**Tracked robot chassis for teaching and research**

**Who and why**
- University and school labs run fleets of small robots, and do and pay for their own repairs.
- They need a bare tracked base with drive and encoders. They add battery, motor driver and computer.
- A mid-priced product: cost matters, but so does a long life in students' hands.

**Use**
- Indoors, dry, some dust. Hard floors and short-pile carpet.
- Payload 4 kg, battery included, spread over the top.
- At least 0.5 m/s on the level with full payload.
- Turns on the spot and 10° ramps, in short spells.
- Crosses 10 mm door sills. At full payload, a 4 mm cable under any one wheel leaves the others on the floor.
- 15 mm clear under the chassis between the tracks.

**Limits**
- At most 300 mm long, 300 mm wide and 120 mm high.
- At most 2 kg without battery and electronics.
- Flat top of at least 200 x 150 mm.

**Must fit**
- 12 V supply.
- Single-board computer with M2.5 holes at 58 x 49 mm.
- Customer's motor driver: one six-pin plug a side, 2.5 mm pitch, 3 A a pin.
- Track travel measured to 0.2 mm or finer.

**Service**
- Any one worn running part changed at a bench in 20 minutes with hand tools, without replacing its neighbours.

**Making**
- 2,000 a year.
- The maker is a light sheet-metal and small-parts shop that assembles by hand.
- Dedicated tooling pays only for a piece needed about ten thousand times a year or more. No welding.

---

## What the floor asks of it

I budget 1.6 kg for the chassis, so the loaded robot weighs 5.6 kg, or 55 N.

- **Level:** eight road wheels carry 55 / 8 = 6.9 N each.
- **Sill:** for a moment two wheels may carry everything, 28 N each. This sizes arms, axles and pivots.
- **10° ramp:** 55 x sin 10° / 2 = 4.8 N a track.
- **Turn on the spot:** with friction 0.5 and the wheels on average 46 mm from mid-length, 0.5 x 55 x 0.046 / 0.228 = 5.5 N a track.

## Choosing the layout

| Choice | Option | Result at the brief's limits |
|---|---|---|
| Road wheels | Fixed axles | A 4 mm cable puts one side's 28 N on one wheel and jolts the payload |
| | Rocking pairs | Half as many arms, but a 4 mm cable still lifts the pair's pivot 2 mm, unsprung |
| | **Sprung arm for each wheel** | Its spring takes up half of the cable's height or more, and cushions the rest; costs eight pivots |
| Track | One-piece rubber belt | Quick to fit, but one tear scraps the loop |
| | **Pinned links** | One link is replaced; costs 120 pins fitted by hand |
| Drive | Four motors | Two more add 0.32 kg, for torque it doesn't need |
| | **Two motors** | Enough torque, steering by speed difference |
| Frame | One folded tub | Fewer joints, but one bent wall scraps it all |
| | **Deck, two side plates, six brackets** | Each is replaced alone |

The sprockets sit at the rear, so in forward drive the taut run is the short one from floor to sprocket, and the top run stays slack.

## Frame: 2 mm aluminium

Steel of the same thickness would add about 0.75 kg to deck and side plates and break the 2 kg limit. The deck spans 90 mm between its inner screw rows. If only 60 mm of its length carried the 40 N, the stress would be 40 x 90 / 4 / 40 mm³ = 23 MPa. Its level top is 227 x 175 mm, and a 45° skirt covers the motors.

The brackets are 3 mm thick. If the whole weight lands on one track near one bracket, that bracket takes 55 N x 34 mm = 1.9 N m, or 119 MPa beside a screw hole. At 2 mm it would be 267 MPa, beyond the alloy's yield of about 190.

## Drive

A 12 V gearmotor with 37 mm gearbox, 30:1, gives 0.10 N m rated and 0.44 stalled, at 366 rpm free. A 1 ohm resistor in series keeps the stall current within the plugs' 3 A and leaves 0.35 N m at stall. The sprocket has 13 teeth at 10 mm pitch: 130 mm a turn and a pitch radius of 20.9 mm.

| Case | Torque a side | Motor |
|---|---|---|
| Level | about 0.01 N m (estimate) | within rating |
| 10° ramp | 4.8 x 0.0209 + 0.01 = 0.11 | just over rating |
| Turn on the spot | 5.5 x 0.0209 + 0.01 = 0.13 | over rating, 37% of stall |

The last two are for short spells, as the brief allows. At rated torque the speed is about 366 x (1 - 0.10 / 0.35) = 261 rpm, or 0.57 m/s. The encoder's 13 pulses, read on four edges through 30:1, give 1,560 counts a turn: 0.083 mm of track.

The motors lie on one axis, tail to tail, with about 46 mm between their encoder sockets. Each hangs on six M3 screws in its side plate.

## Swing arms that stay inside 7 mm

Each 30 mm arm trails its pivot and swings 15°, which lifts the wheel 7.0 mm. Wheels of 38 mm at 46 mm pitch stay 5 mm apart even with one up and its neighbour down.

A tension spring of 1 mm wire, 17 coils and 5 mm mean diameter has 70,000 / (8 x 125 x 17) = 4.1 N/mm. It presses the wheel down with 3.2 N at droop and 18 N at full bump. At 6.9 N the arm sits about 1.5 mm up, with 5.5 mm left for a cable. A rubber buffer in a fork of the arm ends the swing both ways.

The wheel hangs 41 mm outboard of its pivot's middle, so the pivot must be long. A brass hub 11 mm long turns on a clamped steel bush. A bore only as long as the arm's 4 mm thickness would see over seven times the edge pressure.

## Wheels and track in separate lanes

Each free wheel is two discs on three posts, with two flanged bearings. The discs run 16 mm apart on solid web, between the links' guide horns and their tooth windows, with 0.4 mm play each side. The sprocket's discs stand 22 mm apart and enter the windows. A spacer between the inner rings carries the axle's clamp, so tightening doesn't load the balls.

The idler is the same wheel in a slot, 4 mm each way, which tensions the track.

## Pieces, materials, processes

| Piece | Material | Process and what it asks |
|---|---|---|
| Deck, side plates, sprocket discs | 5052-H32, 2 mm | Laser, as numbers are too low for dies; one bend and fourteen countersinks, in the deck |
| Brackets, swing arms, wheel discs | 5052-H32, 3, 4 and 2 mm | Progressive dies, at 12,000 to 40,000 a year; one shape for both sides |
| Arm hubs | Brass C360 | Turned and reamed |
| Pivot bushes, spring sleeves, axle spacers and standoffs | 11SMnPb30, nickel plated | Turned; plain steps |
| Stop sleeves | 6061-T6 | Turned |
| Buffers | NBR | Cut from tube |
| Springs | 304 wire | Coiled, closed eyes |
| Couplings | Brass C360, nickel plated | Turned, flats milled |
| Track links | ABS | Injection moulded, at 240,000 a year, parting on the pin plane, side cores for the holes |
| Track pins | 304 wire | Headed and knurled |

Bought: gearmotors, bearings, hexagon posts, encoder magnets, resistors, connectors, clips, screws, nuts and washers. The encoder board is made to suit the motor's tags; its two Hall latches aren't drawn. Nothing is welded.

## Leads

One six-wire lead a side plugs into the encoder board, runs through two clips under the deck and ends near the middle. Before the first clip, one of the motor's two wires passes through the resistor, which is screwed flat to the deck to cool it. Only about 20 mm hangs free past the second clip, so the customer takes the lead out of that clip to bring it up through an opening.

## Assembly and service

1. Build wheels, sprockets, motors, stops and arms as units.
2. Fit brackets, motor, idler, stops and arms to each side plate, then springs, wheels, coupling and sprocket. A spare deck holds the brackets in line while their wall screws are tightened, as the countersunk deck screws leave only 0.2 mm of play.
3. Pin the links round the wheels and set the tension.
4. Screw the resistors to the deck, then join both sides to it, outer screw row first, while a spanner still has room.

For repair, the idler is slackened and one pin pushed out to open the track. A wheel comes off with its axle screw; a spring is held by two M2.5 fastenings. Twelve screws and the two motor plugs free the deck.

## Check against the brief

| Target | Verdict |
|---|---|
| 300 x 300 x 120 mm | Met: about 277 x 271 x 101, over tracks and deck, with the idler at the outer end of its slot |
| 2 kg | To be weighed: the drawn pieces add up to about 1.8 kg, over the 1.6 budgeted, which adds about 4% to the loads above |
| Top 200 x 150 mm | Met: the level sheet is 227 x 175, and its screws are countersunk M3, whose heads sink fully into the 2 mm sheet. M4 cap heads would stand 4 mm proud, and wide equipment would need spacers |
| Payload 4 kg | Met: 23 MPa in the deck against a yield of about 190, and 6.9 N on each wheel, whose spring gives 18 N at full bump |
| 0.5 m/s | Met: 0.57 at rated torque, with the motor resistors |
| Ramp and turns, short spells | Met on torque at friction 0.5; turns on carpet and motor heating to be tested |
| 4 mm cable | To be tested: taken as eight equal springs, a cable under an end wheel lifts the chassis about 1.3 mm at the next wheel, which has only about 1.5 mm of droop left |
| 10 mm sill | To be tested; the track's sloping front run reaches about 33 mm up |
| 15 mm clearance | Met: 18 mm under the arm ends |
| 12 V; computer | Met: the motors run on 12 V, and the computer's screws go through two holes and two 6 mm slots, which leave them 0.25 mm. Slots of 5.4 mm would end 0.05 mm short of them |
| 3 A a pin | Each lead ends in one six-pin plug of 2.5 mm pitch, as asked. Met at stall: a 1 ohm resistor in series with each motor holds it to 12 / (12 / 3.2 + 1) = 2.5 A, where the motor alone would draw 3.2. It costs about 21% of the stall torque, which leaves 0.35 N m for a turn's 0.13. Its 6.4 W at stall goes into the deck: both motors stalled for a minute warm those 232 g by 2 x 6.4 x 60 / (232 x 0.9) = 3.7 K on average. Missed in a full-speed reversal: the motor's own voltage adds to the supply's and up to about 24 / 4.75 = 5 A flows for a moment; how warm that makes the plugs has to be tested. Braking to rest first keeps it to 12 / 4.75 = 2.5 A, so the driver must do that or limit the current; the buyer has yet to say whether it does |
| 0.2 mm travel | Met while running one way: 0.083. Missed just after reversing: backlash in the last gear pair, about 0.12 mm at 8 mm radius, hides 0.3 mm of track, and the links' rollers, of 1.75 mm radius, can shift up to about 0.6 mm more in the sprocket's 2.2 mm seats. Reading travel off the track's floor run, to 0.2 mm, would avoid both, but costs a new sensor and mount a side; whether one can read 10 mm links that finely, with up to 0.18 mm of play in each hinge, has to be tested |
| 20-minute repair | To be tested, as is whether pressed bearings, arm hubs and knurled pins come out without spoiling the parts that hold them |
| Mid price | Not costed |

Weak spots:

- **Light loads.** Below about 2.6 kg in all, the arms rest on their droop stops and small bumps reach the deck.
- **Output bush.** The track pulls 27.5 mm beyond the gearbox boss. At stall, 17 N puts 17 x 38 / 10.5 = 62 N on the bush's outer end, before track tension. Its wear needs a life test.
- **Idler in reverse.** At stall the taut top run pulls it with up to 34 N, 33 mm off the side plate. That bends the plate to about 43 MPa and toes the idler in by a degree or two. At the discs' rims this is 0.3 to 0.7 mm, against 0.4 mm of play, so the links may bind or climb. A reverse stall test has to settle that before release; if they do, the plate needs a stiffener at the idler.
- **Open running gear.** Nothing seals it against dust. How long pivots, links and shielded bearings last in it isn't shown, and needs a running test in dust.

The model that follows doesn't have the sensors on the track's floor run. Must the 0.2 mm also hold just after reversing? If so, the new sensors hold up release.

design.py (build123d, millimetres) builds the pieces and their assembly, and ends with product, the parts list, where each made piece names the folder of its shop programs. Its other words: bodies: what moves as one, the first standing still; joins: how the copies of a body hold; joints: a tree, each at 0 in the pose drawn; stops: copies that meet at the end of a range; loops: pins that close a linkage; couples: gears, screws, belts and cables; rolls: how it runs on the floor; springs: their two ends; cables: drawn only; order: each copy with the way it comes from, and how far; show: about six seconds of the product at work; along: threaded on before the wire is fixed; carries: the load of its use; yearly: how many are made in a year; spec: the ratings, loads, sizes and flows of such a product; drives: what moves each axis; tools: tool points with their payload. Part 1 of 2:

FILE: design.py
"""Tracked robot chassis with swing-arm suspension and two encoder gearmotors.

X runs toward the drive end, Y across, Z up. The right side is -Y, the left +Y, for one who looks along X.
It travels idlers first, toward -X, so that the swing arms trail.
"""
from math import acos, asin, atan2, cos, degrees, dist, hypot, pi, radians, sin, sqrt, tan

from build123d import *


def polar(r, angle, about=(0, 0)):
    return about[0] + r * cos(radians(angle)), about[1] + r * sin(radians(angle))


def heading(a, b):
    return degrees(atan2(b[1] - a[1], b[0] - a[0]))


# Common
SHEET = 2
M25_CLEAR, M3_CLEAR, M4_CLEAR = 2.9, 3.4, 4.5
M25_CLOSE, M3_CLOSE, M4_CLOSE = 2.6, 3.2, 4.2  # holes that locate
LEAD_IN = 0.3
WASHER_T = 0.8  # ISO 7089 M4
STATION = 46  # pitch of the brackets, swing arms and road wheels

# Deck; sizes on the skirt are (down the slope from the bend's corner, y)
DECK_Z, DECK_W, DECK_TAIL, DECK_CORNER = 101, 175, -113.5, 10
BEND_X, BEND_R, SKIRT_ANGLE, SKIRT_L = 115, 2, 45, 35
SKIRT_CUT, SKIRT_CORNER = (12, 9), 8
BEND_SETBACK = (BEND_R + SHEET) * tan(radians(SKIRT_ANGLE / 2))
BEND_START = BEND_X - BEND_SETBACK
BEND_SLOT_Y, BEND_SLOT_L, BEND_SLOT_REACH = 62.5, 14, 0.5  # the slots reach just past the bend on both sides
NOTCH_W, NOTCH_DEPTH, NOTCH_CORNER = 35, 9.5, 1
LOUVRE_AT, LOUVRE, LOUVRE_PITCH, LOUVRE_SLANT = (15.5, 49), (22.5, 3.4), 6.2, 23
SKIRT_HOLES = [(18.5, -15), (21, 0), (18.5, 15)]
DECK_HOLE = 3
OPENING_W, OPENINGS = 15, [(-52.5, 25), (0.5, 35), (54.5, 25)]  # x, length
CROSS_AT, CROSS_R, CROSS_SLOT = (-77, 33.5), 16.5, (13.5, 3)
PAIRED_HOLES = [(-89, 71.5), (-23.5, 71.5), (28, 71.5), (95, 71.5), (-34, 46.5), (34.5, 49), (29, 38.5), (58, 38.5),
                (21, 24), (26.5, 22), (31.5, 24), (72, 22), (98.5, 23.5), (109, 23.5), (100.5, 8)]
MIDDLE_HOLES = [-16, 85.5, 92, 109]
BOARD_Y, BOARD_HOLES, BOARD_SLOT = 44, [-109.5, -56.5, 22, 76], 6  # holes on the left, short slots on the right
BOARD_SLOTS = [-108.5, -57, 23, 75]
COMPUTER_X, COMPUTER = 24.5, (49, 58)  # single-board computer, 58 x 49; its right-hand screws use the short slots

# Side plates and brackets
WALL_IN = 80
WALL_OUT = WALL_IN + SHEET
WALL_TOP, WALL_BOTTOM = 98.5, 33
WALL_TAIL, WALL_NOSE, WALL_CORNER = -116, 133, 10
WALL_OUTLINE = [(WALL_TAIL, 46), (-103, WALL_BOTTOM), (111, WALL_BOTTOM), (WALL_NOSE, 48), (WALL_NOSE, 75),
                (110, WALL_TOP), (-90, WALL_TOP), (WALL_TAIL, 71)]
BRACKET_X = [-STATION, 0, STATION]
BRACKET_T, BRACKET_R, BRACKET_W, BRACKET_END, BRACKET_CUT, SCREW_PITCH = 3, 3, 15, 5.5, 5, 18
DECK_SCREW_Y = [63, 63 - SCREW_PITCH]
SINK_D, SUNK_HEAD_D, SUNK_L = 6.3, 5.5, 10  # countersunk M3, flush with the deck's top
WALL_SCREW_Z = [85, 85 - SCREW_PITCH]

# Track link: rib pin at x = 0, finger pin at x = PITCH, tread toward +z
TRACK_Y, TRACK_W, PITCH = 114, 43, 10
KNUCKLE_R, HINGE_GAP, SIDE_GAP = 1.75, 0.25, 0.2
KNUCKLE_EDGES = [2.4, 6.3, 13.8, 17.1, 19.8]  # from the middle out: finger, knuckle, finger, knuckle, finger
RIB_BASE, RIB_TOP, RIB_Z = 3.2, 2.4, 3.75
ROW_Y, WINDOW_W = 11, 3.2  # windows for the sprocket's teeth
LANE_Y, LANE_PLAY = 8, 0.4  # the wheels' discs run on the solid web between the horns and the windows
TREAD_DEPTH, TREAD_TAPER = 0.6, 0.6
HORN_BASE, HORN_TIP, HORN_H = (4.6, 2.6), (2, 1.6), 4.2
HORN_Y = LANE_Y - SHEET / 2 - LANE_PLAY - HORN_BASE[1] / 2
PIN_D, PIN_L, PIN_HEAD, PIN_KNURL = 1.5, 39.5, (2.5, 0.6), 2.5  # knurled under the head
PIN_TIGHT, PIN_FREE, PIN_TAKE_UP = 1.49, 1.68, 0.08  # the free hole is set in, so that a taut track keeps its pitch
PIN_HOLES = [(PIN_TAKE_UP, PIN_FREE), (PITCH, PIN_TIGHT)]

# Wheels
WHEEL_D, POST_R, POST_AF = 38, 11, 4.75
POST_L = 2 * LANE_Y - SHEET
OVAL_R, OVAL = 12.5, (8.5, 5.5)
BEARING_D, BEARING_BORE, BEARING_W, FLANGE_D, FLANGE_T, RACE_D = 9, 4, 4, 10.3, 1, 5.6  # F684ZZ
BEARING_SEAT = 8.99  # N7
# The outboard bearing is pressed home to its flange, and the discs are screwed together on a mandrel. The inboard one goes in last,
# between flat punches that bear on both rings, until it meets the spacer: so the axle's clamp passes the balls by
FLANGE_GAP = 0.4  # under the inboard flange; it takes up the scatter of posts, discs and bearings
HUB_HALF = POST_L / 2 + SHEET + FLANGE_T
HUB_BACK = HUB_HALF + FLANGE_GAP
SPACER_L = HUB_HALF + HUB_BACK - 2 * BEARING_W
SHIM_T, SLEEVE_NOSE, SLEEVE_BREAK = 0.5, 5.5, 0.1
STANDOFF_D, NOSE_L, WHEEL_FOOT, IDLER_FOOT = 6.5, 1, (9, 1.5), (10, 1.5)  # feet spread the clamp on the aluminium
WHEEL_X, WHEEL_Z = [-70 + k * STATION for k in range(4)], RIB_Z + KNUCKLE_R + WHEEL_D / 2
IDLER_X, IDLER_Z, IDLER_TRAVEL = -107, 53.5, 8  # set with the arms fully down, so that the top run sags by 4
PAN_SCREWS = {"Axle screw": 65, "Idler screw": 50, "Hub screw": 8}  # lengths, all M4
WHEEL_SPIN = [110, 110, 60, 105, 95]  # road wheels from the idler end, then the idler

# Suspension: places on the side plate, from each road wheel's axle
STOP_DX, STOP_Z, ANCHOR_DX, ANCHOR_Z = -14, 56.5, 11.5, WALL_SCREW_Z[0]
PIVOT_Z, AXLE_NOTCH, AXLE_NOTCH_CORNER = 41.5, 6, 3  # the notch clears the standoff at full bump
# Swing arm, about its pivot; it lies inboard of the wall nuts
ARM_OUT, ARM_T, ARM_L, ARM_TRAVEL, TAIL_L, TAIL_ANGLE = 71.5, 4, 30, 15, 20, 115
ARM_HUB_D, ARM_END_D, TAIL_END_D, FORK_R, FORK_D, FORK_ROOT, FORK_TIP = 16, 13, 9, 20, 9, 7, 2
ARM_IN = ARM_OUT - ARM_T
ARM_ANGLE = degrees(acos((PIVOT_Z - WHEEL_Z) / ARM_L))  # from plumb, fully down
ARM_AXLE, ARM_TAIL = polar(ARM_L, ARM_ANGLE - 90), polar(TAIL_L, TAIL_ANGLE)
PIVOT_X = [x - ARM_AXLE[0] for x in WHEEL_X]
# Pivot: a brass hub, pressed into the arm, turns greased on a steel bush that the screw clamps to the plate
BUSH_D, BUSH_COLLAR, BUSH_PLAY, ARM_FLOAT = 6, (12, 1.5), 0.06, 0.24
HUB_D, HUB_SEAT, HUB_PRESS, HUB_PROUD = 10, 8, 0.03, 0.2
THRUST_T = 1  # ISO 7093 M4
HUB_OUT, HUB_IN = WALL_IN - BUSH_COLLAR[1] - ARM_FLOAT / 2, ARM_IN - HUB_PROUD
BUSH_END = HUB_IN - ARM_FLOAT / 2
# Stop: a rubber buffer in the arm's fork ends both droop and bump
BUFFER_D, BUFFER_BORE, BUFFER_L, STOP_FLANGE, STOP_END = 11, 7, 12.5, (10, 1), 66.5
STOP_AT = (ARM_AXLE[0] + STOP_DX, STOP_Z - PIVOT_Z)
STOP_ANGLE, BUFFER_ANGLE = heading((0, 0), STOP_AT), degrees(asin(BUFFER_D / 2 / hypot(*STOP_AT)))
FORK_FLANKS = (STOP_ANGLE - ARM_TRAVEL - BUFFER_ANGLE, STOP_ANGLE + BUFFER_ANGLE)
# Spring: its eyes lie on the necks of two clamped sleeves. It holds a wheel down with 3.2 N, and with 18 N at full bump
SPRING_D, SPRING_WIRE, SPRING_COILS, SPRING_FREE = 6, 1, 17, 56.2
TAIL_THREAD, EYE_SLEEVE_D, EYE_NECK, EYE_END = 2.5, 5.5, (3.8, 1.5), 63
SPRING_Y = EYE_END + EYE_NECK[1] / 2
HOOK_REACH = EYE_NECK[0] / 2 + SPRING_WIRE
SPRING_L = dist(ARM_TAIL, (ARM_AXLE[0] + ANCHOR_DX, ANCHOR_Z - PIVOT_Z)) + 2 * HOOK_REACH

# Gearmotor of the 37 mm class: mounting face at z = 0, output toward +z
MOTOR_X, MOTOR_Z, SHAFT_OFFSET = 110, 55, 7
MOTOR_PCD, MOTOR_THREAD = 31, 3.5
GEARBOX_D, GEARBOX_L, CAN_D, CAN_L = 36.8, 22, 33, 25
BOSS_D, BOSS_L, BOSS_HOLE = 12, 6.5, 12.5
SHAFT_D, SHAFT_L, FLAT_L, FLAT_ACROSS = 6, 15.5, 12, 5.4  # 6 mm D-shaft
ROTOR_SHAFT, TAG_PITCH, TAG = 2, 24, (0.5, 2)
RATIO, RATED_NM, STALL_NM, FREE_RPM = 30, 0.10, 0.35, 366  # stalled through the resistor in its lead; 0.44 without
CAN_END, SEAM = GEARBOX_L + CAN_L, 0.3
# Inside the gearmotor: three stages of 12:36, 12:36 and 12:40, and a three-pole armature
FRONT_PLATE, REAR_PLATE, CASE_WALL, GEAR_PIN, END_PLAY = 4, 2, 0.7, 2, 0.1
MODULE, PINION, CLUSTER, OUTPUT_GEAR, BACKLASH = 0.4, 12, 36, 40, 0.06
STAGE_Z, STAGE_W = [-19.5, -15.5, -10], [3, 3.5, 5]
STAGE_DISTANCE, OUTPUT_DISTANCE = MODULE * (PINION + CLUSTER) / 2, MODULE * (PINION + OUTPUT_GEAR) / 2
SECOND_PIN_ANGLE = degrees(acos((STAGE_DISTANCE ** 2 + SHAFT_OFFSET ** 2 - OUTPUT_DISTANCE ** 2) / (2 * STAGE_DISTANCE * SHAFT_OFFSET)))
CAN_WALL, CAN_FRONT, END_CAP, FIELD_BORE = 1, 1.5, 2, 23
ARMATURE_D, ARMATURE_L, ARMATURE_AT, COMMUTATOR_D, COMMUTATOR_L = 22.2, 10, -31.5, 6, 5

# Encoder
PCB_D, PCB_T, PCB_GAP, PCB_BORE, TAG_HOLE = 32, 1.6, 2.4, 5, 2.4
PCB_FACE = CAN_END + PCB_GAP + PCB_T
MAGNET_D, MAGNET_T, MAGNET_GAP = 14, 3, 1.7  # pressed on against a 0.5 shim over the Hall latches
SOCKET_R, SOCKET_PINS, SOCKET_PITCH, SOCKET_HOLE = 10.5, 6, 2.5, 0.95  # JST XH
SOCKET, SOCKET_BACK, PLUG, PLUG_KEY, PLUG_GRIP = (17.4, 11.5, 6.1), 2.3, (15.8, 7.8, 4.1), 4, 0.04

# Leads under the deck
WIRE_D, WIRE_PITCH, LEAD_Y, LEAD_END_X = 1.4, 1.5, 31, -16
CLIP_X, CLIP, CLIP_WALL = [86, 10], (12, 10, 1.8), 1.2
LEAD_Z = DECK_Z - SHEET - CLIP_WALL - CLIP[2] / 2
PARKED_Z = DECK_Z - SHEET - CLIP_WALL - PLUG[2] / 2
# Motor resistor: its screw's place on the deck, its body, and the screw's distance from the body's end
RESISTOR_AT, RESISTOR, RESISTOR_EDGE, LEG_L, LEG_PITCH = (103, 58), (16, 10.4, 3.2), 3, 5, 5.08

# Sprocket and coupling
SPROCKET_X = MOTOR_X + SHAFT_OFFSET
TEETH, TIP_D, SEAT_R, FLANK_ANGLE, TIP_R = 13, 47, 2.2, 28, 1.5  # teeth of ISO 606 height, which pass right through the link
SPROCKET_R, ROOT_PLAY = PITCH / 2 / sin(pi / TEETH), 0.1
SPROCKET_POST_R, SPROCKET_POST_L = 10, 2 * ROW_Y - SHEET
COUPLING_D, COUPLING_START, COUPLING_BORE_L = 11, 87, 16
COUPLING_L = TRACK_Y + SPROCKET_POST_L / 2 - COUPLING_START
COUPLING_AF, COUPLING_FLATS_L = 9.5, SPROCKET_POST_L + SHEET + 0.5  # they clock the inner disc to the outer
SPIGOT_D, SPIGOT_AF, SPIGOT_L, SPIGOT_PLAY, END_THREAD = 8, 6.5, 1.7, 0.2, 8
GRUB_AT, GRUB_D, GRUB_L = [5.5, 11.5], 2.5, 3

# How the track lies: a little off the idler, and on the floor to just beyond each end wheel
LINKS, BEND_IN, BEND_OUT = 60, 65, 8  # a hinge bends inward until the horns meet, and outward until the rib lies on the fingers
SPROCKET_PHASE, WRAP_PLAY, CORNER_LEAD = 97, 0.15, 4.5
WRAP_R = hypot(WHEEL_D / 2 + KNUCKLE_R + WRAP_PLAY, PITCH / 2)

UP = (Align.CENTER, Align.CENTER, Align.MIN)
DOWN = (Align.CENTER, Align.CENTER, Align.MAX)


def both_sides(points):
    return [(x, side * y) for x, y in points for side in (-1, 1)]


SUNK_SCREWS = both_sides([*[(x, y) for x in BRACKET_X for y in DECK_SCREW_Y], RESISTOR_AT])


# ---------------------------------------------------------------- frame

def deck_face(end):
    """The level part of the deck, from its tail to x = end."""
    with BuildSketch() as face:
        with Locations((DECK_TAIL, 0)):
            Rectangle(end - DECK_TAIL, DECK_W, align=(Align.MIN, Align.CENTER))
        fillet(face.vertices().group_by(Axis.X)[0], DECK_CORNER)
        with Locations(*both_sides([(end, BEND_SLOT_Y)])):
            RectangleRounded(2 * BEND_SLOT_REACH, BEND_SLOT_L, 0.45, mode=Mode.SUBTRACT)
        for x, length in OPENINGS:
            with Locations((x, 0)):
                SlotOverall(length, OPENING_W, rotation=90, mode=Mode.SUBTRACT)
        with Locations(*both_sides([CROSS_AT])):
            with PolarLocations(CROSS_R, 4):
                SlotOverall(*CROSS_SLOT, mode=Mode.SUBTRACT)
        with Locations(*[(x, -BOARD_Y) for x in BOARD_SLOTS]):
            SlotOverall(BOARD_SLOT, DECK_HOLE, mode=Mode.SUBTRACT)
        with Locations(*both_sides(PAIRED_HOLES), *[(x, 0) for x in MIDDLE_HOLES], *[(x, BOARD_Y) for x in BOARD_HOLES],
                       *[(COMPUTER_X + dx, COMPUTER[1] - BOARD_Y) for dx in (0, COMPUTER[0])]):
            Circle(DECK_HOLE / 2, mode=Mode.SUBTRACT)
        with Locations(*SUNK_SCREWS):
            Circle(M3_CLEAR / 2, mode=Mode.SUBTRACT)
    return face.sketch


def skirt_face(start):
    """The skirt laid flat, from x = start down to its lower edge."""
    with BuildSketch() as face:
        edge = [(start, DECK_W / 2), (SKIRT_L - SKIRT_CUT[0], DECK_W / 2), (SKIRT_L, DECK_W / 2 - SKIRT_CUT[1])]
        Polygon(*[(x, -y) for x, y in edge], *edge[::-1], align=None)
        fillet(face.vertices().sort_by(Axis.X)[2:], SKIRT_CORNER)
        with Locations(*both_sides([(start, BEND_SLOT_Y)])):
            RectangleRounded(2 * BEND_SLOT_REACH, BEND_SLOT_L, 0.45, mode=Mode.SUBTRACT)
        with Locations((SKIRT_L, 0)):
            RectangleRounded(2 * NOTCH_DEPTH, NOTCH_W, NOTCH_CORNER, mode=Mode.SUBTRACT)
        for side in (-1, 1):
            with Locations(*[(LOUVRE_AT[0] + k * LOUVRE_PITCH, side * LOUVRE_AT[1]) for k in range(3)]):
                SlotOverall(*LOUVRE, rotation=90 + side * LOUVRE_SLANT, mode=Mode.SUBTRACT)
        with Locations(*SKIRT_HOLES):
            Circle(DECK_HOLE / 2, mode=Mode.SUBTRACT)
    return face.sketch


def make_deck():
    """Top face at z = 0."""
    level, skirt = deck_face(BEND_START), skirt_face(BEND_SETBACK)
    with BuildPart() as deck:
        extrude(level, SHEET, dir=(0, 0, -1))
        with BuildSketch(Plane.YZ.offset(BEND_START)):
            Rectangle(DECK_W, SHEET, align=(Align.CENTER, Align.MAX))
            with Locations((-BEND_SLOT_Y, 0), (BEND_SLOT_Y, 0)):
                Rectangle(BEND_SLOT_L, 2 * SHEET, mode=Mode.SUBTRACT)
        revolve(axis=Axis((BEND_START, 0, -SHEET - BEND_R), (0, 1, 0)), revolution_arc=SKIRT_ANGLE)
        extrude(Pos(BEND_X, 0, 0) * Rot(0, SKIRT_ANGLE, 0) * skirt, -SHEET)
        with Locations(*SUNK_SCREWS):
            Cone(3 / 2, SINK_D / 2, (SINK_D - 3) / 2, align=DOWN, mode=Mode.SUBTRACT)
    return deck.part


def make_side_plate():
    with BuildPart() as plate:
        with BuildSketch() as face:
            Polygon(*WALL_OUTLINE, align=None)
            fillet(face.vertices(), WALL_CORNER)
            with Locations(*[polar(ARM_L, ARM_ANGLE + ARM_TRAVEL - 90, (x, PIVOT_Z)) for x in PIVOT_X]):
                Circle(AXLE_NOTCH, mode=Mode.SUBTRACT)
            fillet(face.vertices().group_by(Axis.Y)[0].sort_by(Axis.X)[1:-1], AXLE_NOTCH_CORNER)
            with Locations(*[(x, z) for x in BRACKET_X for z in WALL_SCREW_Z]):
                Circle(M4_CLEAR / 2, mode=Mode.SUBTRACT)
            with Locations(*[(x, PIVOT_Z) for x in PIVOT_X], *[(x + STOP_DX, STOP_Z) for x in WHEEL_X]):
                Circle(M4_CLOSE / 2, mode=Mode.SUBTRACT)
            with Locations(*[(x + ANCHOR_DX, ANCHOR_Z) for x in WHEEL_X]):
                Circle(M25_CLEAR / 2, mode=Mode.SUBTRACT)
            with Locations((IDLER_X, IDLER_Z)):
                SlotCenterToCenter(IDLER_TRAVEL, M4_CLOSE, mode=Mode.SUBTRACT)
            with Locations((MOTOR_X, MOTOR_Z)):
                with PolarLocations(MOTOR_PCD / 2, 6, 30):
                    Circle(M3_CLEAR / 2, mode=Mode.SUBTRACT)
            with Locations((SPROCKET_X, MOTOR_Z)):
                Circle(BOSS_HOLE / 2, mode=Mode.SUBTRACT)
        extrude(amount=SHEET)
    return plate.part


BRACKET_DECK_HOLES = [WALL_IN - y for y in DECK_SCREW_Y]
BRACKET_WALL_HOLES = [DECK_Z - SHEET - z for z in WALL_SCREW_Z]


def make_bracket():
    """Outer corner on the Y axis; the deck leg runs along +x, the wall leg along +z."""
    along, up = BRACKET_DECK_HOLES[-1] + BRACKET_END, BRACKET_WALL_HOLES[-1] + BRACKET_END
    with BuildPart() as bracket:
        with BuildSketch(Plane.XZ) as section:
            Polygon((0, 0), (along, 0), (along, BRACKET_T), (BRACKET_T, BRACKET_T), (BRACKET_T, up), (0, up), align=None)
            fillet(section.vertices().sort_by_distance((0, 0, 0))[1], BRACKET_R)
            fillet(section.vertices().sort_by_distance((0, 0, 0))[0], BRACKET_R + BRACKET_T)
        extrude(amount=BRACKET_W / 2, both=True)
        chamfer(bracket.edges().filter_by(Axis.X).group_by(Axis.Z)[-1], BRACKET_CUT)  # clears the buffer
        with BuildSketch():
            with Locations(*[(x, 0) for x in BRACKET_DECK_HOLES]):
                Circle(M3_CLEAR / 2)
        with BuildSketch(Plane.YZ):
            with Locations(*[(0, z) for z in BRACKET_WALL_HOLES]):
                Circle(M4_CLEAR / 2)
        extrude(amount=BRACKET_T, mode=Mode.SUBTRACT)
    return bracket.part


# ---------------------------------------------------------------- suspension

def tangent_points(circles):
    """Where a taut band meets and leaves each of the circles (centre, diameter), taken anticlockwise."""
    points = []
    for (a, da), (b, db) in zip(circles, circles[1:] + circles[:1]):
        normal = heading(a, b) - degrees(acos((da - db) / 2 / dist(a, b)))
        points += [polar(da / 2, normal, a), polar(db / 2, normal, b)]
    return points


def make_swing_arm():
    """Bell crank about the origin: the leg carries the axle, the tail the spring, and the fork between them straddles the buffer."""
    rounds = [((0, 0), ARM_HUB_D), (ARM_AXLE, ARM_END_D), (polar(FORK_R, sum(FORK_FLANKS) / 2), FORK_D), (ARM_TAIL, TAIL_END_D)]
    with BuildSketch() as fork:
        Polygon((0, 0), *[polar(ARM_L, angle) for angle in FORK_FLANKS], align=None)
        fillet(fork.vertices().sort_by_distance((0, 0, 0))[0], FORK_ROOT)
    with BuildPart() as arm:
        with BuildSketch() as face:
            Polygon(*tangent_points(rounds), align=None)
            for centre, d in rounds:
                with Locations(centre):
                    Circle(d / 2)
            add(fork.sketch, mode=Mode.SUBTRACT)
            fillet([face.vertices().sort_by_distance((*polar(FORK_R + FORK_TIP, angle), 0))[0] for angle in FORK_FLANKS], FORK_TIP)
            Circle(HUB_SEAT / 2, mode=Mode.SUBTRACT)
            with Locations(ARM_AXLE):
                Circle(M4_CLOSE / 2, mode=Mode.SUBTRACT)
            with Locations(ARM_TAIL):  # tapped M2.5
                Circle(TAIL_THREAD / 2, mode=Mode.SUBTRACT)
        extrude(amount=ARM_T)
    return arm.part


def sleeve(steps, bore, edge):
    """A turned tube, from z = 0 up through steps of (diameter, length), its ends broken by edge."""
    with BuildPart() as tube:
        z = 0
        for d, length in steps:
            with Locations((0, 0, z)):
                Cylinder(d / 2, length, align=UP)
            z += length
        ends = tube.edges().filter_by(GeomType.CIRCLE).group_by(Axis.Z)
        chamfer(ends[0] + ends[-1], edge)
        Hole(bore / 2)
    return tube.part


def standoff(foot, length):
    return [foot, (STANDOFF_D, length - foot[1] - NOSE_L), (SLEEVE_NOSE, NOSE_L)], M4_CLOSE, SLEEVE_BREAK


def eye_sleeve(length):
    return [(EYE_SLEEVE_D, length - EYE_NECK[1]), EYE_NECK], M25_CLOSE, SLEEVE_BREAK


# Sleeves as (steps, bore, edge)
PIVOT_BUSH = [BUSH_COLLAR, (BUSH_D - BUSH_PLAY, HUB_OUT - HUB_IN + ARM_FLOAT)], M4_CLOSE, LEAD_IN
ARM_HUB = [(HUB_D, HUB_OUT - ARM_OUT), (HUB_SEAT + HUB_PRESS, ARM_OUT - HUB_IN)], BUSH_D, LEAD_IN
STOP_SLEEVE = [STOP_FLANGE, (BUFFER_BORE, WALL_IN - STOP_END - STOP_FLANGE[1])], M4_CLOSE, LEAD_IN
BEARING_SPACER = [(SLEEVE_NOSE, SPACER_L)], M4_CLOSE, SLEEVE_BREAK
WHEEL_STANDOFF = standoff(WHEEL_FOOT, TRACK_Y - HUB_BACK - ARM_OUT)
IDLER_STANDOFF = standoff(IDLER_FOOT, TRACK_Y - HUB_BACK - WALL_OUT)
ANCHOR_SLEEVE, TAIL_SLEEVE = eye_sleeve(WALL_IN - EYE_END), eye_sleeve(ARM_IN - EYE_END)


def make_pivot_bush():
    return sleeve(*PIVOT_BUSH)


def make_arm_hub():
    return sleeve(*ARM_HUB)


def make_stop_sleeve():
    return sleeve(*STOP_SLEEVE)


def make_bearing_spacer():
    return sleeve(*BEARING_SPACER)


def make_wheel_standoff():
    return sleeve(*WHEEL_STANDOFF)


def make_idler_standoff():
    return sleeve(*IDLER_STANDOFF)


def make_anchor_sleeve():
    return sleeve(*ANCHOR_SLEEVE)


def make_tail_sleeve():
    return sleeve(*TAIL_SLEEVE)


def make_buffer():
    return ring(BUFFER_D, BUFFER_BORE, BUFFER_L)


def make_spring():
    """The room that it takes as fitted, with the closed eyes at its two ends along y."""
    eye = SPRING_D + SPRING_WIRE
    with BuildPart() as spring:
        with Locations((0, 0, SPRING_L / 2)):
            Cylinder(SPRING_D / 2, SPRING_L - 2 * SPRING_D)
        Hole(SPRING_D / 2 - SPRING_WIRE)
        with BuildSketch(Plane.XZ):
            with Locations((0, eye / 2), (0, SPRING_L - eye / 2)):
                RectangleRounded(2 * HOOK_REACH, eye, 1.5)
            with Locations((0, HOOK_REACH), (0, SPRING_L - HOOK_REACH)):
                Circle(EYE_NECK[0] / 2, mode=Mode.SUBTRACT)
        extrude(amount=SPRING_WIRE / 2, both=True)
    return spring.part


# ---------------------------------------------------------------- wheels

def make_wheel_disc():
    with BuildPart() as disc:
        with BuildSketch():
            Circle(WHEEL_D / 2)
            Circle(BEARING_SEAT / 2, mode=Mode.SUBTRACT)
            with PolarLocations(POST_R, 3):
                Circle(M3_CLEAR / 2, mode=Mode.SUBTRACT)
            with PolarLocations(OVAL_R, 3, 60):
                Ellipse(OVAL[1] / 2, OVAL[0] / 2, mode=Mode.SUBTRACT)
        extrude(amount=SHEET)
        chamfer([e for e in disc.edges().filter_by(GeomType.CIRCLE).group_by(Axis.Z)[-1] if abs(2 * e.radius - BEARING_SEAT) < 0.01], LEAD_IN)
    return disc.part


def sprocket_corners():
    """The toothed outline as sharp corners (x, y, radius that rounds it); the first seat lies on +x."""
    flank = radians(FLANK_ANGLE)
    root = SPROCKET_R - KNUCKLE_R - ROOT_PLAY + SEAT_R - SEAT_R / sin(flank)
    tip = FLANK_ANGLE - degrees(asin(root * sin(flank) / (TIP_D / 2)))
    return [(*polar(r, 360 * k / TEETH + turn), rounding) for k in range(TEETH)
            for r, turn, rounding in ((TIP_D / 2, -tip, TIP_R), (root, 0, SEAT_R), (TIP_D / 2, tip, TIP_R))]


def sprocket_face():
    with BuildSketch() as face:
        Polygon(*[corner[:2] for corner in sprocket_corners()], align=None)
        fillet([v for v in face.vertices() if hypot(v.X, v.Y) < SPROCKET_R], SEAT_R)
        fillet([v for v in face.vertices() if hypot(v.X, v.Y) > TIP_D / 2 - 0.01], TIP_R)
        with PolarLocations(SPROCKET_POST_R, 3):
            Circle(M3_CLOSE / 2, mode=Mode.SUBTRACT)
    return face.sketch


def sprocket_disc(d, across_flats):
    """Both discs are keyed on flats of the coupling, so they go on only with their teeth in line."""
    face = sprocket_face()
    with BuildPart() as disc:
        extrude(face, SHEET)
        with BuildSketch():
            Circle((d + SPIGOT_PLAY) / 2)
            Rectangle(across_flats + SPIGOT_PLAY, 2 * d, mode=Mode.INTERSECT)
        extrude(amount=SHEET, mode=Mode.SUBTRACT)
    return disc.part


def make_inner_sprocket():
    return sprocket_disc(COUPLING_D, COUPLING_AF)


def make_outer_sprocket():
    return sprocket_disc(SPIGOT_D, SPIGOT_AF)


def make_coupling():
    """Bored for the 6 mm D-shaft from z = 0, set screws on +x; two flats on its body drive the inner sprocket, two on its spigot the outer."""
    top = COUPLING_L + SPIGOT_L
    with BuildPart() as coupling:
        Cylinder(COUPLING_D / 2, COUPLING_L, align=UP)
        Cylinder(SPIGOT_D / 2, top, align=UP)
        ends = coupling.edges().filter_by(GeomType.CIRCLE).group_by(Axis.Z)
        chamfer(ends[0] + ends[-1], 0.3)
        with Locations(*[(side * (SPIGOT_AF + SPIGOT_D) / 2, 0, COUPLING_L) for side in (-1, 1)]):
            Box(SPIGOT_D, SPIGOT_D, SPIGOT_L, align=UP, mode=Mode.SUBTRACT)
        with Locations(*[(side * (COUPLING_AF + COUPLING_D) / 2, 0, COUPLING_L) for side in (-1, 1)]):
            Box(COUPLING_D, COUPLING_D, COUPLING_FLATS_L, align=DOWN, mode=Mode.SUBTRACT)
        with BuildSketch(Plane.XZ):
            r = SHAFT_D / 2
            Polygon((0, 0), (r + 0.3, 0), (r, 0.3), (r, COUPLING_BORE_L), (r - 0.1, COUPLING_BORE_L),
                    (r - 0.1, COUPLING_BORE_L + 0.6), (0, COUPLING_BORE_L + 2.3), align=None)
            Polygon((0, top), (0, top - END_THREAD - 3), (1.65, top - END_THREAD - 2), (1.65, top - END_THREAD),
                    (2, top - END_THREAD), (2, top), align=None)
        revolve(axis=Axis.Z, mode=Mode.SUBTRACT)
        with BuildSketch(Plane.YZ):
            with Locations(*[(0, z) for z in GRUB_AT]):
                Circle(GRUB_D / 2)
        extrude(amount=COUPLING_D, mode=Mode.SUBTRACT)
    return coupling.part


# ---------------------------------------------------------------- track

FINGERS = [(0, KNUCKLE_EDGES[0]), *[(KNUCKLE_EDGES[k] + SIDE_GAP, KNUCKLE_EDGES[k + 1]) for k in (1, 3)]]
KNUCKLES = [(KNUCKLE_EDGES[k] + SIDE_GAP, KNUCKLE_EDGES[k + 1]) for k in (0, 2)]
WEB_START = KNUCKLE_R + HINGE_GAP


def link_blank():
    """The link without its pin holes."""
    r, web = KNUCKLE_R, PITCH - 2 * WEB_START
    with BuildPart() as link:
        with Locations((PITCH / 2, 0, 0)):
            Box(web, TRACK_W / 2, 2 * r, align=(Align.CENTER, Align.MIN, Align.CENTER))
        with Locations((PITCH / 2, ROW_Y, 0)):  # window for the sprocket's tooth
            Box(web, WINDOW_W, 2 * r, mode=Mode.SUBTRACT)
        for y0, y1 in FINGERS:
            with BuildSketch(Plane.XZ.offset(-y0)):
                with Locations((PITCH, 0)):
                    Circle(r)
                    Rectangle(WEB_START, 2 * r, align=(Align.MAX, Align.CENTER))
            extrude(amount=y0 - y1)
        with BuildSketch(Plane.XZ.offset(-ROW_Y)):  # the tooth bears on a round roller
            with Locations((PITCH, 0)):
                Rectangle(WEB_START, 2 * r, align=(Align.MAX, Align.CENTER))
                Circle(r, mode=Mode.SUBTRACT)
        extrude(amount=WINDOW_W / 2, both=True, mode=Mode.SUBTRACT)
        for y0, y1 in KNUCKLES:
            with BuildSketch(Plane.XZ.offset(-y0)):
                Circle(r)
                Rectangle(WEB_START, 2 * r, align=(Align.MIN, Align.CENTER))
                Polygon((-r, 0), (r, 0), (RIB_BASE / 2, WEB_START), (-RIB_BASE / 2, WEB_START), align=None)
            extrude(amount=y0 - y1)
        with BuildSketch(Plane.XZ):  # cross rib, bridging the next link's fingers
            Polygon((-RIB_BASE / 2, WEB_START), (RIB_BASE / 2, WEB_START), (RIB_TOP / 2, RIB_Z + 1), (-RIB_TOP / 2, RIB_Z + 1), align=None)
            Circle(RIB_Z, mode=Mode.INTERSECT)
        extrude(amount=-KNUCKLE_EDGES[3])
        with BuildSketch(Plane.XY.offset(r)):  # tread pockets
            for y0, y1 in KNUCKLES:
                Polygon((WEB_START + 0.5, y0 + TREAD_TAPER), (PITCH - WEB_START, y0),
                        (PITCH - WEB_START, y1), (WEB_START + 0.5, y1 - TREAD_TAPER), align=None)
            with Locations((PITCH / 2, (KNUCKLE_EDGES[3] + TRACK_W / 2) / 2 + SIDE_GAP)):
                Rectangle(web - 2, 2.2)
        extrude(amount=-TREAD_DEPTH, mode=Mode.SUBTRACT)
        for z, size in ((-r, HORN_BASE), (-r - HORN_H, HORN_TIP)):  # guide horn, between the wheel's discs
            with BuildSketch(Plane.XY.offset(z)):
                with Locations((PITCH / 2, HORN_Y)):
                    Rectangle(*size)
        loft()
        mirror(about=Plane.XZ)
    return link.part


def make_track_link():
    blank = link_blank()
    with BuildPart() as link:
        add(blank)
        for x, d in PIN_HOLES:
            with Locations((x, 0, 0)):
                Cylinder(d / 2, TRACK_W, rotation=(90, 0, 0), mode=Mode.SUBTRACT)
    return link.part


def make_track_pin():
    """Head on z = 0, shank toward -z."""
    with BuildPart() as pin:
        Cylinder(PIN_D / 2, PIN_L, align=DOWN)
        Cylinder(PIN_HEAD[0] / 2, PIN_HEAD[1], align=UP)
        ends = pin.edges().filter_by(GeomType.CIRCLE).group_by(Axis.Z)
        chamfer(ends[0], 0.3)
        fillet(ends[-1], 0.3)
    return pin.part


def link_angle(r):
    """What one link takes up of a circle."""
    return 2 * degrees(asin(PITCH / 2 / r))


def signed(angle):
    return (angle + 180) % 360 - 180


def course(sag_r):
    """The pins' way, clockwise round the sprocket, the end wheels and the idler, and through a top run that sags with radius sag_r.
    Each stretch is (centre, radius, first angle, links on the arc, links on the straight after it)."""
    sprocket, idler = (SPROCKET_X, MOTOR_Z), (IDLER_X, IDLER_Z)
    a, b, c = sag_r + SPROCKET_R, sag_r + WRAP_R, dist(sprocket, idler)
    above = polar(a, heading(sprocket, idler) - degrees(acos((a * a + c * c - b * b) / (2 * a * c))), sprocket)
    corners = [((x, RIB_Z + WRAP_R), WRAP_R) for x in (WHEEL_X[-1] + CORNER_LEAD, WHEEL_X[0] - CORNER_LEAD)]
    arcs, straights, normals = [(sprocket, SPROCKET_R), *corners, (idler, WRAP_R), (above, -sag_r)], [], []
    for (here, r), (there, next_r) in zip(arcs, arcs[1:] + arcs[:1]):
        straights.append(sqrt(max(dist(here, there) ** 2 - (r - next_r) ** 2, 0)))
        normals.append(heading(here, there) + degrees(atan2(straights[-1], r - next_r)))
    return [(centre, r, normals[k - 1], signed(normals[k - 1] - normals[k]) / link_angle(r), straights[k] / PITCH)
            for k, (centre, r) in enumerate(arcs)]


def slack_course():
    """The course whose sag takes up all the links."""
    low, high = 200, 20000
    for _ in range(40):
        r = (low + high) / 2
        low, high = (r, high) if sum(arc + straight for *_, arc, straight in course(r)) > LINKS else (low, r)
    return course(r)


COURSE = slack_course()


def on_course(links):
    for centre, r, start, arc, straight in COURSE:
        if links <= arc + straight:
            break
        links -= arc + straight
    angle = start - min(links, arc) * link_angle(r)
    return polar(max(links - arc, 0) * PITCH, angle - 90, polar(r, angle, centre))


def link_places(distance=0):
    """(x, z, heading) of each link's rib pin, when the chassis has run on by distance."""
    first = (COURSE[0][2] - SPROCKET_PHASE) / link_angle(SPROCKET_R) - distance / PITCH
    pins = [on_course((first + k) % LINKS) for k in range(LINKS + 1)]
    return [(*a, heading(a, b)) for a, b in zip(pins, pins[1:])]


def link_bends(distance=0):
    """How far each link is bent inward from the one before it."""
    places = link_places(distance)
    return [signed(places[k - 1][2] - places[k][2]) for k in range(LINKS)]


# ---------------------------------------------------------------- gearmotor and encoder

GEAR_PINS = [polar(STAGE_DISTANCE, SECOND_PIN_ANGLE + 60), polar(STAGE_DISTANCE, SECOND_PIN_ANGLE)]
GEAR_ROOM = GEARBOX_L - FRONT_PLATE - REAR_PLATE


def gear_face(teeth):
    """Spur teeth of 20 degrees, the first on +x."""
    pitch = MODULE * teeth / 2
    base, root, tip = pitch * cos(radians(20)), pitch - 1.25 * MODULE, pitch + 0.8 * MODULE

    def half_angle(r):
        roll = acos(min(base / r, 1))
        return degrees(pi / 2 / teeth - BACKLASH / 2 / pitch + tan(radians(20)) - radians(20) - tan(roll) + roll)

    flank = [(r, half_angle(r)) for r in (root, pitch, tip)]
    tooth = [(r, -a) for r, a in flank] + flank[::-1]
    with BuildSketch() as face:
        Polygon(*[polar(r, 360 * k / teeth + a) for k in range(teeth) for r, a in tooth], align=None)
    return face.sketch


def gear_phases(output):
    """Angles of the rotor and the two cluster gears that put their teeth in mesh with the output gear."""
    phases, wheel, teeth = [output], (SHAFT_OFFSET, 0), OUTPUT_GEAR
    for pinion in (*GEAR_PINS[::-1], (0, 0)):
        line = heading(wheel, pinion)
        phases.insert(0, line + 180 - (180 - (line - phases[0]) * teeth) / PINION)
        wheel, teeth = pinion, CLUSTER
    return phases[:3]


def seams(d, *heights):
    """Sections of the V grooves where two parts of a round case meet."""
    with BuildSketch(Plane.XZ) as grooves:
        with Locations(*[(d / 2, z) for z in heights]):
            RegularPolygon(SEAM, 4)
    return grooves.sketch


def make_gearbox():
    grooves = seams(GEARBOX_D, -FRONT_PLATE, REAR_PLATE - GEARBOX_L)
    with BuildPart() as case:
        Cylinder(GEARBOX_D / 2, GEARBOX_L, align=DOWN)
        revolve(grooves.faces(), Axis.Z, mode=Mode.SUBTRACT)
        with Locations((SHAFT_OFFSET, 0)):
            Cylinder(BOSS_D / 2, BOSS_L, align=UP)
        chamfer(case.edges().group_by(Axis.Z)[-1], 0.8)
        with Locations((0, 0, -FRONT_PLATE)):
            Cylinder(GEARBOX_D / 2 - CASE_WALL, GEAR_ROOM, align=DOWN, mode=Mode.SUBTRACT)
            with Locations(*GEAR_PINS):
                Cylinder(GEAR_PIN / 2, GEAR_ROOM, align=DOWN)
            with Locations((SHAFT_OFFSET, 0)):  # sintered bush
                Cylinder(SHAFT_D / 2 + 0.02, FRONT_PLATE + BOSS_L, align=UP, mode=Mode.SUBTRACT)
        with Locations((0, 0, -GEARBOX_L)):
            Cylinder(MODULE * PINION / 2 + 1, REAR_PLATE, align=UP, mode=Mode.SUBTRACT)
        with PolarLocations(MOTOR_PCD / 2, 6, 30):
            Cylinder(3 / 2, MOTOR_THREAD, align=DOWN, mode=Mode.SUBTRACT)
    return case.part


def make_cluster_gear(stage):
    """The wheel of one stage and the pinion of the next, on one hub."""
    wheel, pinion = gear_face(CLUSTER), gear_face(PINION)
    with BuildPart() as gear:
        extrude(Pos(0, 0, STAGE_Z[stage]) * wheel, STAGE_W[stage])
        extrude(Pos(0, 0, STAGE_Z[stage]) * pinion, STAGE_Z[stage + 1] + STAGE_W[stage + 1] - STAGE_Z[stage])
        with Locations((0, 0, -FRONT_PLATE - END_PLAY)):
            Cylinder(GEAR_PIN / 2 + 0.5, GEAR_ROOM - 2 * END_PLAY, align=DOWN)
        Hole(GEAR_PIN / 2 + 0.02)
    return gear.part


def make_output_shaft():
    """About its own axis; the flat faces +x."""
    end, wheel = BOSS_L + SHAFT_L, gear_face(OUTPUT_GEAR)
    with BuildPart() as shaft:
        extrude(Pos(0, 0, STAGE_Z[2]) * wheel, STAGE_W[2])
        with Locations((0, 0, STAGE_Z[2])):
            Cylinder(SHAFT_D / 2 + 1.5, -FRONT_PLATE - END_PLAY - STAGE_Z[2], align=UP)
            Cylinder(SHAFT_D / 2, end - STAGE_Z[2], align=UP)
        chamfer(shaft.edges().group_by(Axis.Z)[-1], 0.4)
        with Locations((FLAT_ACROSS, 0, end)):
            Box(SHAFT_D, SHAFT_D, FLAT_L, align=DOWN, mode=Mode.SUBTRACT)
    return shaft.part


def make_motor_can():
    """Steel can with its two field magnets, and the end cap with brushes and solder tags."""
    groove = seams(CAN_D, END_CAP - CAN_END)
    with BuildPart() as can:
        with Locations((0, 0, -GEARBOX_L)):
            Cylinder(CAN_D / 2, CAN_L, align=DOWN)
        fillet(can.edges().filter_by(GeomType.CIRCLE), 0.8)
        revolve(groove.faces(), Axis.Z, mode=Mode.SUBTRACT)
        with Locations((0, 0, -GEARBOX_L - CAN_FRONT)):
            Cylinder(CAN_D / 2 - CAN_WALL, CAN_L - CAN_FRONT - END_CAP, align=DOWN, mode=Mode.SUBTRACT)
        with BuildSketch(Plane.XY.offset(ARMATURE_AT)):
            Circle(CAN_D / 2 - CAN_WALL)
            Circle(FIELD_BORE / 2, mode=Mode.SUBTRACT)
            Rectangle(CAN_D, 10, mode=Mode.SUBTRACT)
        extrude(amount=ARMATURE_L / 2 + 1, both=True)
        with Locations((0, 0, END_CAP - CAN_END)):
            with PolarLocations(COMMUTATOR_D / 2 + 0.02, 2):
                Box(7, 2.5, 3.5, align=(Align.MIN, Align.CENTER, Align.MIN))
        Hole(ROTOR_SHAFT / 2 + 0.02)
        with Locations(*[(side * TAG_PITCH / 2, 0, -CAN_END) for side in (-1, 1)]):
            Box(TAG[0], 2 * TAG[1], PCB_GAP, align=DOWN)
            Box(*TAG, PCB_GAP + PCB_T + 1.2, align=DOWN)
    return can.part


def make_rotor():
    pinion = gear_face(PINION)
    with BuildPart() as rotor:
        with BuildSketch(Plane.XY.offset(ARMATURE_AT)):  # pole shoes
            Circle(ARMATURE_D / 2)
            Circle(ARMATURE_D / 2 - 1.5, mode=Mode.SUBTRACT)
            with PolarLocations(ARMATURE_D / 2, 3, 60):
                Rectangle(5, 2.5, mode=Mode.SUBTRACT)
            with PolarLocations(0, 3):
                Rectangle(ARMATURE_D / 2 - 1, 3, align=(Align.MIN, Align.CENTER))
        extrude(amount=ARMATURE_L / 2, both=True)
        with Locations((0, 0, ARMATURE_AT)):  # windings
            with PolarLocations(5.5, 3):
                Box(5.5, 8, ARMATURE_L + 4.5)
        with Locations((0, 0, END_CAP + END_PLAY - CAN_END)):
            Cylinder(COMMUTATOR_D / 2, COMMUTATOR_L, align=UP)
            Cylinder(ROTOR_SHAFT, CAN_L - CAN_FRONT - END_CAP - 2 * END_PLAY, align=UP)
        extrude(Pos(0, 0, STAGE_Z[0]) * pinion, STAGE_W[0])
        with Locations((0, 0, STAGE_Z[0])):
            Cylinder(ROTOR_SHAFT / 2, PCB_FACE + MAGNET_GAP + MAGNET_T + STAGE_Z[0], align=DOWN)
    return rotor.part


SOCKET_PIN_X = [(k - (SOCKET_PINS - 1) / 2) * SOCKET_PITCH for k in range(SOCKET_PINS)]


def make_encoder_board():
    with BuildPart() as board:
        with BuildSketch():
            Circle(PCB_D / 2)
            Circle(PCB_BORE / 2, mode=Mode.SUBTRACT)
            with PolarLocations(TAG_PITCH / 2, 2):
                Circle(TAG_HOLE / 2, mode=Mode.SUBTRACT)
            with Locations(*[(x, SOCKET_R) for x in SOCKET_PIN_X]):
                Circle(SOCKET_HOLE / 2, mode=Mode.SUBTRACT)
        extrude(amount=PCB_T)
    return board.part


def make_magnet():
    return ring(MAGNET_D, ROTOR_SHAFT - 0.02, MAGNET_T)


def make_socket():
    """On the board's face, its pins on y = 0, its mouth toward +y."""
    with BuildPart() as socket:
        with Locations((0, -SOCKET_BACK, 0)):
            Box(*SOCKET, align=(Align.CENTER, Align.MIN, Align.MIN))
        with Locations((0, SOCKET_BACK, SOCKET[2] / 2)):
            Box(PLUG[0] - PLUG_GRIP, *PLUG[1:], align=(Align.CENTER, Align.MIN, Align.CENTER), mode=Mode.SUBTRACT)
            Box(PLUG_KEY + 0.2, *PLUG[1:], align=(Align.CENTER, Align.MIN, Align.MIN), mode=Mode.SUBTRACT)
        with Locations(*[(x, 0) for x in SOCKET_PIN_X]):
            Box(0.64, 0.64, PCB_T + 1, align=DOWN)
    return socket.part


def make_plug():
    """Its nose on y = 0, its wires toward +y, its key toward +z."""
    with BuildPart() as plug:
        Box(*PLUG, align=(Align.CENTER, Align.MIN, Align.CENTER))
        Box(PLUG_KEY, PLUG[1], SOCKET[2] / 2, align=(Align.CENTER, Align.MIN, Align.MIN))
    return plug.part


def make_resistor():
    """Its back on z = 0, its screw on the z axis, its legs toward +x."""
    length, width, thick = RESISTOR
    with BuildPart() as resistor:
        with Locations((-RESISTOR_EDGE, 0, 0)):
            Box(length, width, thick, align=(Align.MIN, Align.CENTER, Align.MIN))
        Hole(M3_CLOSE / 2)
        with Locations(*[(length - RESISTOR_EDGE, way * LEG_PITCH / 2, thick / 2) for way in (-1, 1)]):
            Box(LEG_L, 0.8, 0.6, align=(Align.MIN, Align.CENTER, Align.CENTER))
    return resistor.part


def make_cable_clip():
    """Stuck on by its face on z = 0; the wires run through along x."""
    length, width, height = CLIP
    with BuildPart() as clip:
        Box(length, width + 2 * CLIP_WALL, height + 2 * CLIP_WALL, align=DOWN)
        with Locations((0, 0, -CLIP_WALL)):
            Box(*CLIP, align=DOWN, mode=Mode.SUBTRACT)
        with Locations((0, 0, -CLIP_WALL - height)):
            Box(length, width / 3, CLIP_WALL, align=DOWN, mode=Mode.SUBTRACT)
    return clip.part


# ---------------------------------------------------------------- standard parts

def ring(outer, bore, length):
    with BuildPart() as part:
        Cylinder(outer / 2, length, align=UP)
        Hole(bore / 2)
    return part.part


def make_cap_screw(d, length):
    head, key = {2.5: (4.5, 2), 4: (7, 3)}[d]
    with BuildPart() as screw:
        Cylinder(d / 2, length, align=DOWN)
        Cylinder(head / 2, d, align=UP)
        ends = screw.edges().filter_by(GeomType.CIRCLE).group_by(Axis.Z)
        chamfer(ends[0] + ends[-1], d / 10)
        with BuildSketch(Plane.XY.offset(d)):
            RegularPolygon(key / 2, 6, major_radius=False)
        extrude(amount=-0.55 * d, mode=Mode.SUBTRACT)
    return screw.part


def make_pan_screw(d, length):
    head, high = {2.5: (5, 2.1), 3: (5.6, 2.4), 4: (7, 2.6)}[d]
    with BuildPart() as screw:
        Cylinder(d / 2, length, align=DOWN)
        Cylinder(head / 2, high, align=UP)
        fillet(screw.edges().group_by(Axis.Z)[-1], 0.6 * high)
        with BuildSketch(Plane.XY.offset(high)):
            Rectangle(d, d / 4)
            Rectangle(d / 4, d)
        extrude(amount=-0.55 * high, mode=Mode.SUBTRACT)
    return screw.part


def make_sunk_screw():
    """M3, countersunk, the top of its head on z = 0."""
    with BuildPart() as screw:
        with BuildSketch(Plane.XZ):
            Polygon((0, 0), (0, -SUNK_L), (1.2, -SUNK_L), (1.5, 0.3 - SUNK_L), (1.5, (3 - SINK_D) / 2),
                    (SUNK_HEAD_D / 2, (SUNK_HEAD_D - SINK_D) / 2), (SUNK_HEAD_D / 2, 0), align=None)
        revolve(axis=Axis.Z)
        with BuildSketch():
            Rectangle(3, 0.75)
            Rectangle(0.75, 3)
        extrude(amount=-1, mode=Mode.SUBTRACT)
    return screw.part


def make_set_screw():
    with BuildPart() as screw:
        Cylinder(GRUB_D / 2, GRUB_L, align=DOWN)
        chamfer(screw.edges().group_by(Axis.Z)[0], 0.35)
        with BuildSketch():
            RegularPolygon(1.3 / 2, 6, major_radius=False)
        extrude(amount=-1.2, mode=Mode.SUBTRACT)
    return screw.part


def make_nut(d, high, overall=None):
    """A hexagon of the given height; with an overall height it has a nylon insert."""
    flats = {2.5: 5, 3: 5.5, 4: 7}[d]
    with BuildPart() as nut:
        with BuildSketch():
            RegularPolygon(flats / 2, 6, major_radius=False)
        extrude(amount=high)
        if overall:
            Cylinder(0.47 * flats, overall, align=UP)
            fillet(nut.edges().group_by(Axis.Z)[-1], d / 8)
        Hole(d / 2)
    return nut.part


def make_flange_nut():
    """M4, its serrated flange on z = 0."""
    with BuildPart() as nut:
        Cylinder(9.6 / 2, 0.8, align=UP)
        with BuildSketch():
            RegularPolygon(7 / 2, 6, major_radius=False)
        extrude(amount=4.6)
        Hole(4 / 2)
    return nut.part


def make_post(length):
    with BuildPart() as post:
        with BuildSketch():
            RegularPolygon(POST_AF / 2, 6, major_radius=False)
        extrude(amount=length)
        Hole(3 / 2)
    return post.part


def make_outer_ring():
    """Flange from z = 0 down."""
    with BuildPart() as outer:
        Cylinder(BEARING_D / 2, BEARING_W, align=DOWN)
        Cylinder(FLANGE_D / 2, FLANGE_T, align=DOWN)
        Hole(RACE_D / 2 + 0.02)
        for z in (0, -BEARING_W):  # the shields lie below the faces
            with Locations((0, 0, z)):
                Cylinder(BEARING_D / 2 - 0.35, 0.6, mode=Mode.SUBTRACT)
    return outer.part


def make_inner_ring():
    with BuildPart() as inner:
        Cylinder(RACE_D / 2, BEARING_W, align=DOWN)
        Hole(BEARING_BORE / 2)
    return inner.part


# ---------------------------------------------------------------- places

SIDES = {"right": -1, "left": 1}
ROAD = [(side, x) for side in SIDES.values() for x in PIVOT_X]
# Free wheels as (side, x, z, spin): eight road wheels, then the two idlers
WHEELS = [(side, x, WHEEL_Z, spin) for side in SIDES.values() for x, spin in zip(WHEEL_X, WHEEL_SPIN)]
WHEELS += [(side, IDLER_X, IDLER_Z, WHEEL_SPIN[-1]) for side in SIDES.values()]


def facing(way, x, y, z, spin=0):
    """A place whose z axis points along way * Y, its x axis turned up from +X by spin."""
    return Location(Plane((x, y, z), (cos(radians(spin)), 0, sin(radians(spin))), (0, way, 0)))


def outward(side, x, y, z, spin=0):
    return facing(side, x, side * y, z, spin)


def inward(side, x, y, z, spin=0):
    return facing(-side, x, side * y, z, spin)


def upright(side, x, inner, z, thickness):
    """A flat piece that stands the same way round on both sides, its inner face at y = inner."""
    return facing(-1, x, side * (inner + thickness / 2) + thickness / 2, z)


def spring_ends(side, x):
    tail, anchor = Vector(x + ARM_TAIL[0], side * SPRING_Y, PIVOT_Z + ARM_TAIL[1]), Vector(x + ARM_AXLE[0] + ANCHOR_DX, side * SPRING_Y, ANCHOR_Z)
    reach = (anchor - tail).normalized() * HOOK_REACH
    return tail - reach, anchor + reach


def between(a, b):
    return Location(Plane(a, Vector(0, 1, 0).cross(b - a), b - a))

if __name__ == "__main__":
    sides = list(SIDES.values())
    hubs = [outward(side, x, TRACK_Y, z, spin) for side, x, z, spin in WHEELS]
    drives = [outward(side, SPROCKET_X, TRACK_Y, MOTOR_Z, SPROCKET_PHASE) for side in sides]
    motors = [outward(side, MOTOR_X, WALL_IN, MOTOR_Z) for side in sides]
    boards = [inward(side, MOTOR_X, WALL_IN - PCB_FACE + PCB_T, MOTOR_Z, 0 if side > 0 else 180) for side in sides]
    couplings = [outward(side, SPROCKET_X, COUPLING_START, MOTOR_Z, SPROCKET_PHASE) for side in sides]
    faces = (Rot(0, 0, 0), Rot(180, 0, 0))  # a wheel's outer and inner side
    bearings = [hub * face * Pos(0, 0, end) for hub in hubs for face, end in zip(faces, (HUB_HALF, HUB_BACK))]
    phases = [gear_phases(-side * SPROCKET_PHASE) for side in sides]
    posts, sprocket_posts = ([hub * Rot(0, 0, a) * Pos(r, 0, 0) for hub in wheels for a in (0, 120, 240)]
                             for wheels, r in ((hubs, POST_R), (drives, SPROCKET_POST_R)))
    post_ends = [place * face * Pos(0, 0, length / 2 + SHEET) for places, length in ((posts, POST_L), (sprocket_posts, SPROCKET_POST_L))
                 for place in places for face in faces]
    links = [(side, Pos(x, side * TRACK_Y, z) * Rot(0, -angle, 0)) for side in sides for x, z, angle in link_places()]
    deck_screws = [(x, side * y) for side in sides for x in BRACKET_X for y in DECK_SCREW_Y]
    resistors = [Location(Plane((RESISTOR_AT[0], side * RESISTOR_AT[1], DECK_Z - SHEET), (0, -side, 0), (0, 0, -1))) for side in sides]
    wall_screws = [(side, x, z) for side in sides for x in BRACKET_X for z in WALL_SCREW_Z]
    anchors = [(side, x + ANCHOR_DX, ANCHOR_Z) for side in sides for x in WHEEL_X]
    buffers = [(side, x + STOP_DX, STOP_Z) for side in sides for x in WHEEL_X]
    tails = [(side, x + ARM_TAIL[0], PIVOT_Z + ARM_TAIL[1]) for side, x in ROAD]

    deck, side_plate, bracket = make_deck(), make_side_plate(), make_bracket()
    arm, arm_hub, bush, spring = make_swing_arm(), make_arm_hub(), make_pivot_bush(), make_spring()
    stop_sleeve, buffer, anchor_sleeve, tail_sleeve = make_stop_sleeve(), make_buffer(), make_anchor_sleeve(), make_tail_sleeve()
    disc, post, sprocket_post, spacer = make_wheel_disc(), make_post(POST_L), make_post(SPROCKET_POST_L), make_bearing_spacer()
    wheel_standoff, idler_standoff = make_wheel_standoff(), make_idler_standoff()
    outer_ring, inner_ring = make_outer_ring(), make_inner_ring()
    inner_sprocket, outer_sprocket, coupling = make_inner_sprocket(), make_outer_sprocket(), make_coupling()
    link, pin = make_track_link(), make_track_pin()
    gearbox, shaft, can, rotor = make_gearbox(), make_output_shaft(), make_motor_can(), make_rotor()
    first_gear, second_gear = make_cluster_gear(0), make_cluster_gear(1)
    board, magnet, socket, plug = make_encoder_board(), make_magnet(), make_socket(), make_plug()
    clip, resistor = make_cable_clip(), make_resistor()
    sunk_screw, sunk_nut = make_sunk_screw(), make_nut(3, 2.4, 3.9)
    frame_screw, pivot_screw = make_cap_screw(4, 12), make_cap_screw(4, 22)
    anchor_screw, tail_screw = make_cap_screw(2.5, 25), make_pan_screw(2.5, 10)
    post_screw, motor_screw = make_pan_screw(3, 6), make_pan_screw(3, 5)
    axle, idler_screw, hub_screw, set_screw = *[make_pan_screw(4, length) for length in PAN_SCREWS.values()], make_set_screw()
    lock_nut, small_nut, flange_nut = make_nut(4, 3.2, 5), make_nut(2.5, 2, 2.75), make_flange_nut()
    washer, thrust_washer, shim = ring(9, 4.3, WASHER_T), ring(12, 4.3, THRUST_T), ring(6, 4.1, SHIM_T)

    assembly = Compound(children=[
        Pos(0, 0, DECK_Z) * deck,  # Deck-1
        *[upright(side, 0, WALL_IN, 0, SHEET) * side_plate for side in sides],  # Side plate
        *[Location(Plane((x, side * WALL_IN, DECK_Z - SHEET), (0, -side, 0), (0, 0, -1))) * bracket for side in sides for x in BRACKET_X],  # Bracket
        *[Pos(x, y, DECK_Z) * sunk_screw for x, y in deck_screws],  # Deck screw
        *[Pos(x, y, DECK_Z - SHEET - BRACKET_T) * Rot(180, 0, 0) * sunk_nut for x, y in deck_screws],  # Deck nut
        *[outward(side, x, WALL_OUT, z) * frame_screw for side, x, z in wall_screws],  # Wall screw
        *[inward(side, x, WALL_IN - BRACKET_T, z, 30) * lock_nut for side, x, z in wall_screws],  # Wall nut

        *[upright(side, x, ARM_IN, PIVOT_Z, ARM_T) * arm for side, x in ROAD],  # Swing arm
        *[inward(side, x, HUB_OUT, PIVOT_Z) * arm_hub for side, x in ROAD],  # Arm hub
        *[inward(side, x, WALL_IN, PIVOT_Z) * bush for side, x in ROAD],  # Pivot bush
        *[inward(side, x, BUSH_END, PIVOT_Z) * thrust_washer for side, x in ROAD],  # Pivot washer
        *[inward(side, x, BUSH_END - THRUST_T, PIVOT_Z) * pivot_screw for side, x in ROAD],  # Pivot screw
        *[outward(side, x, WALL_OUT, PIVOT_Z) * lock_nut for side, x in ROAD],  # Pivot nut
        *[outward(side, x, STOP_END, z) * stop_sleeve for side, x, z in buffers],  # Stop sleeve
        *[inward(side, x, WALL_IN, z) * buffer for side, x, z in buffers],  # Buffer
        *[inward(side, x, STOP_END, z) * pivot_screw for side, x, z in buffers],  # Stop screw
        *[outward(side, x, WALL_OUT, z) * lock_nut for side, x, z in buffers],  # Stop nut
        *[outward(side, x, WALL_OUT, z) * anchor_screw for side, x, z in anchors],  # Anchor screw
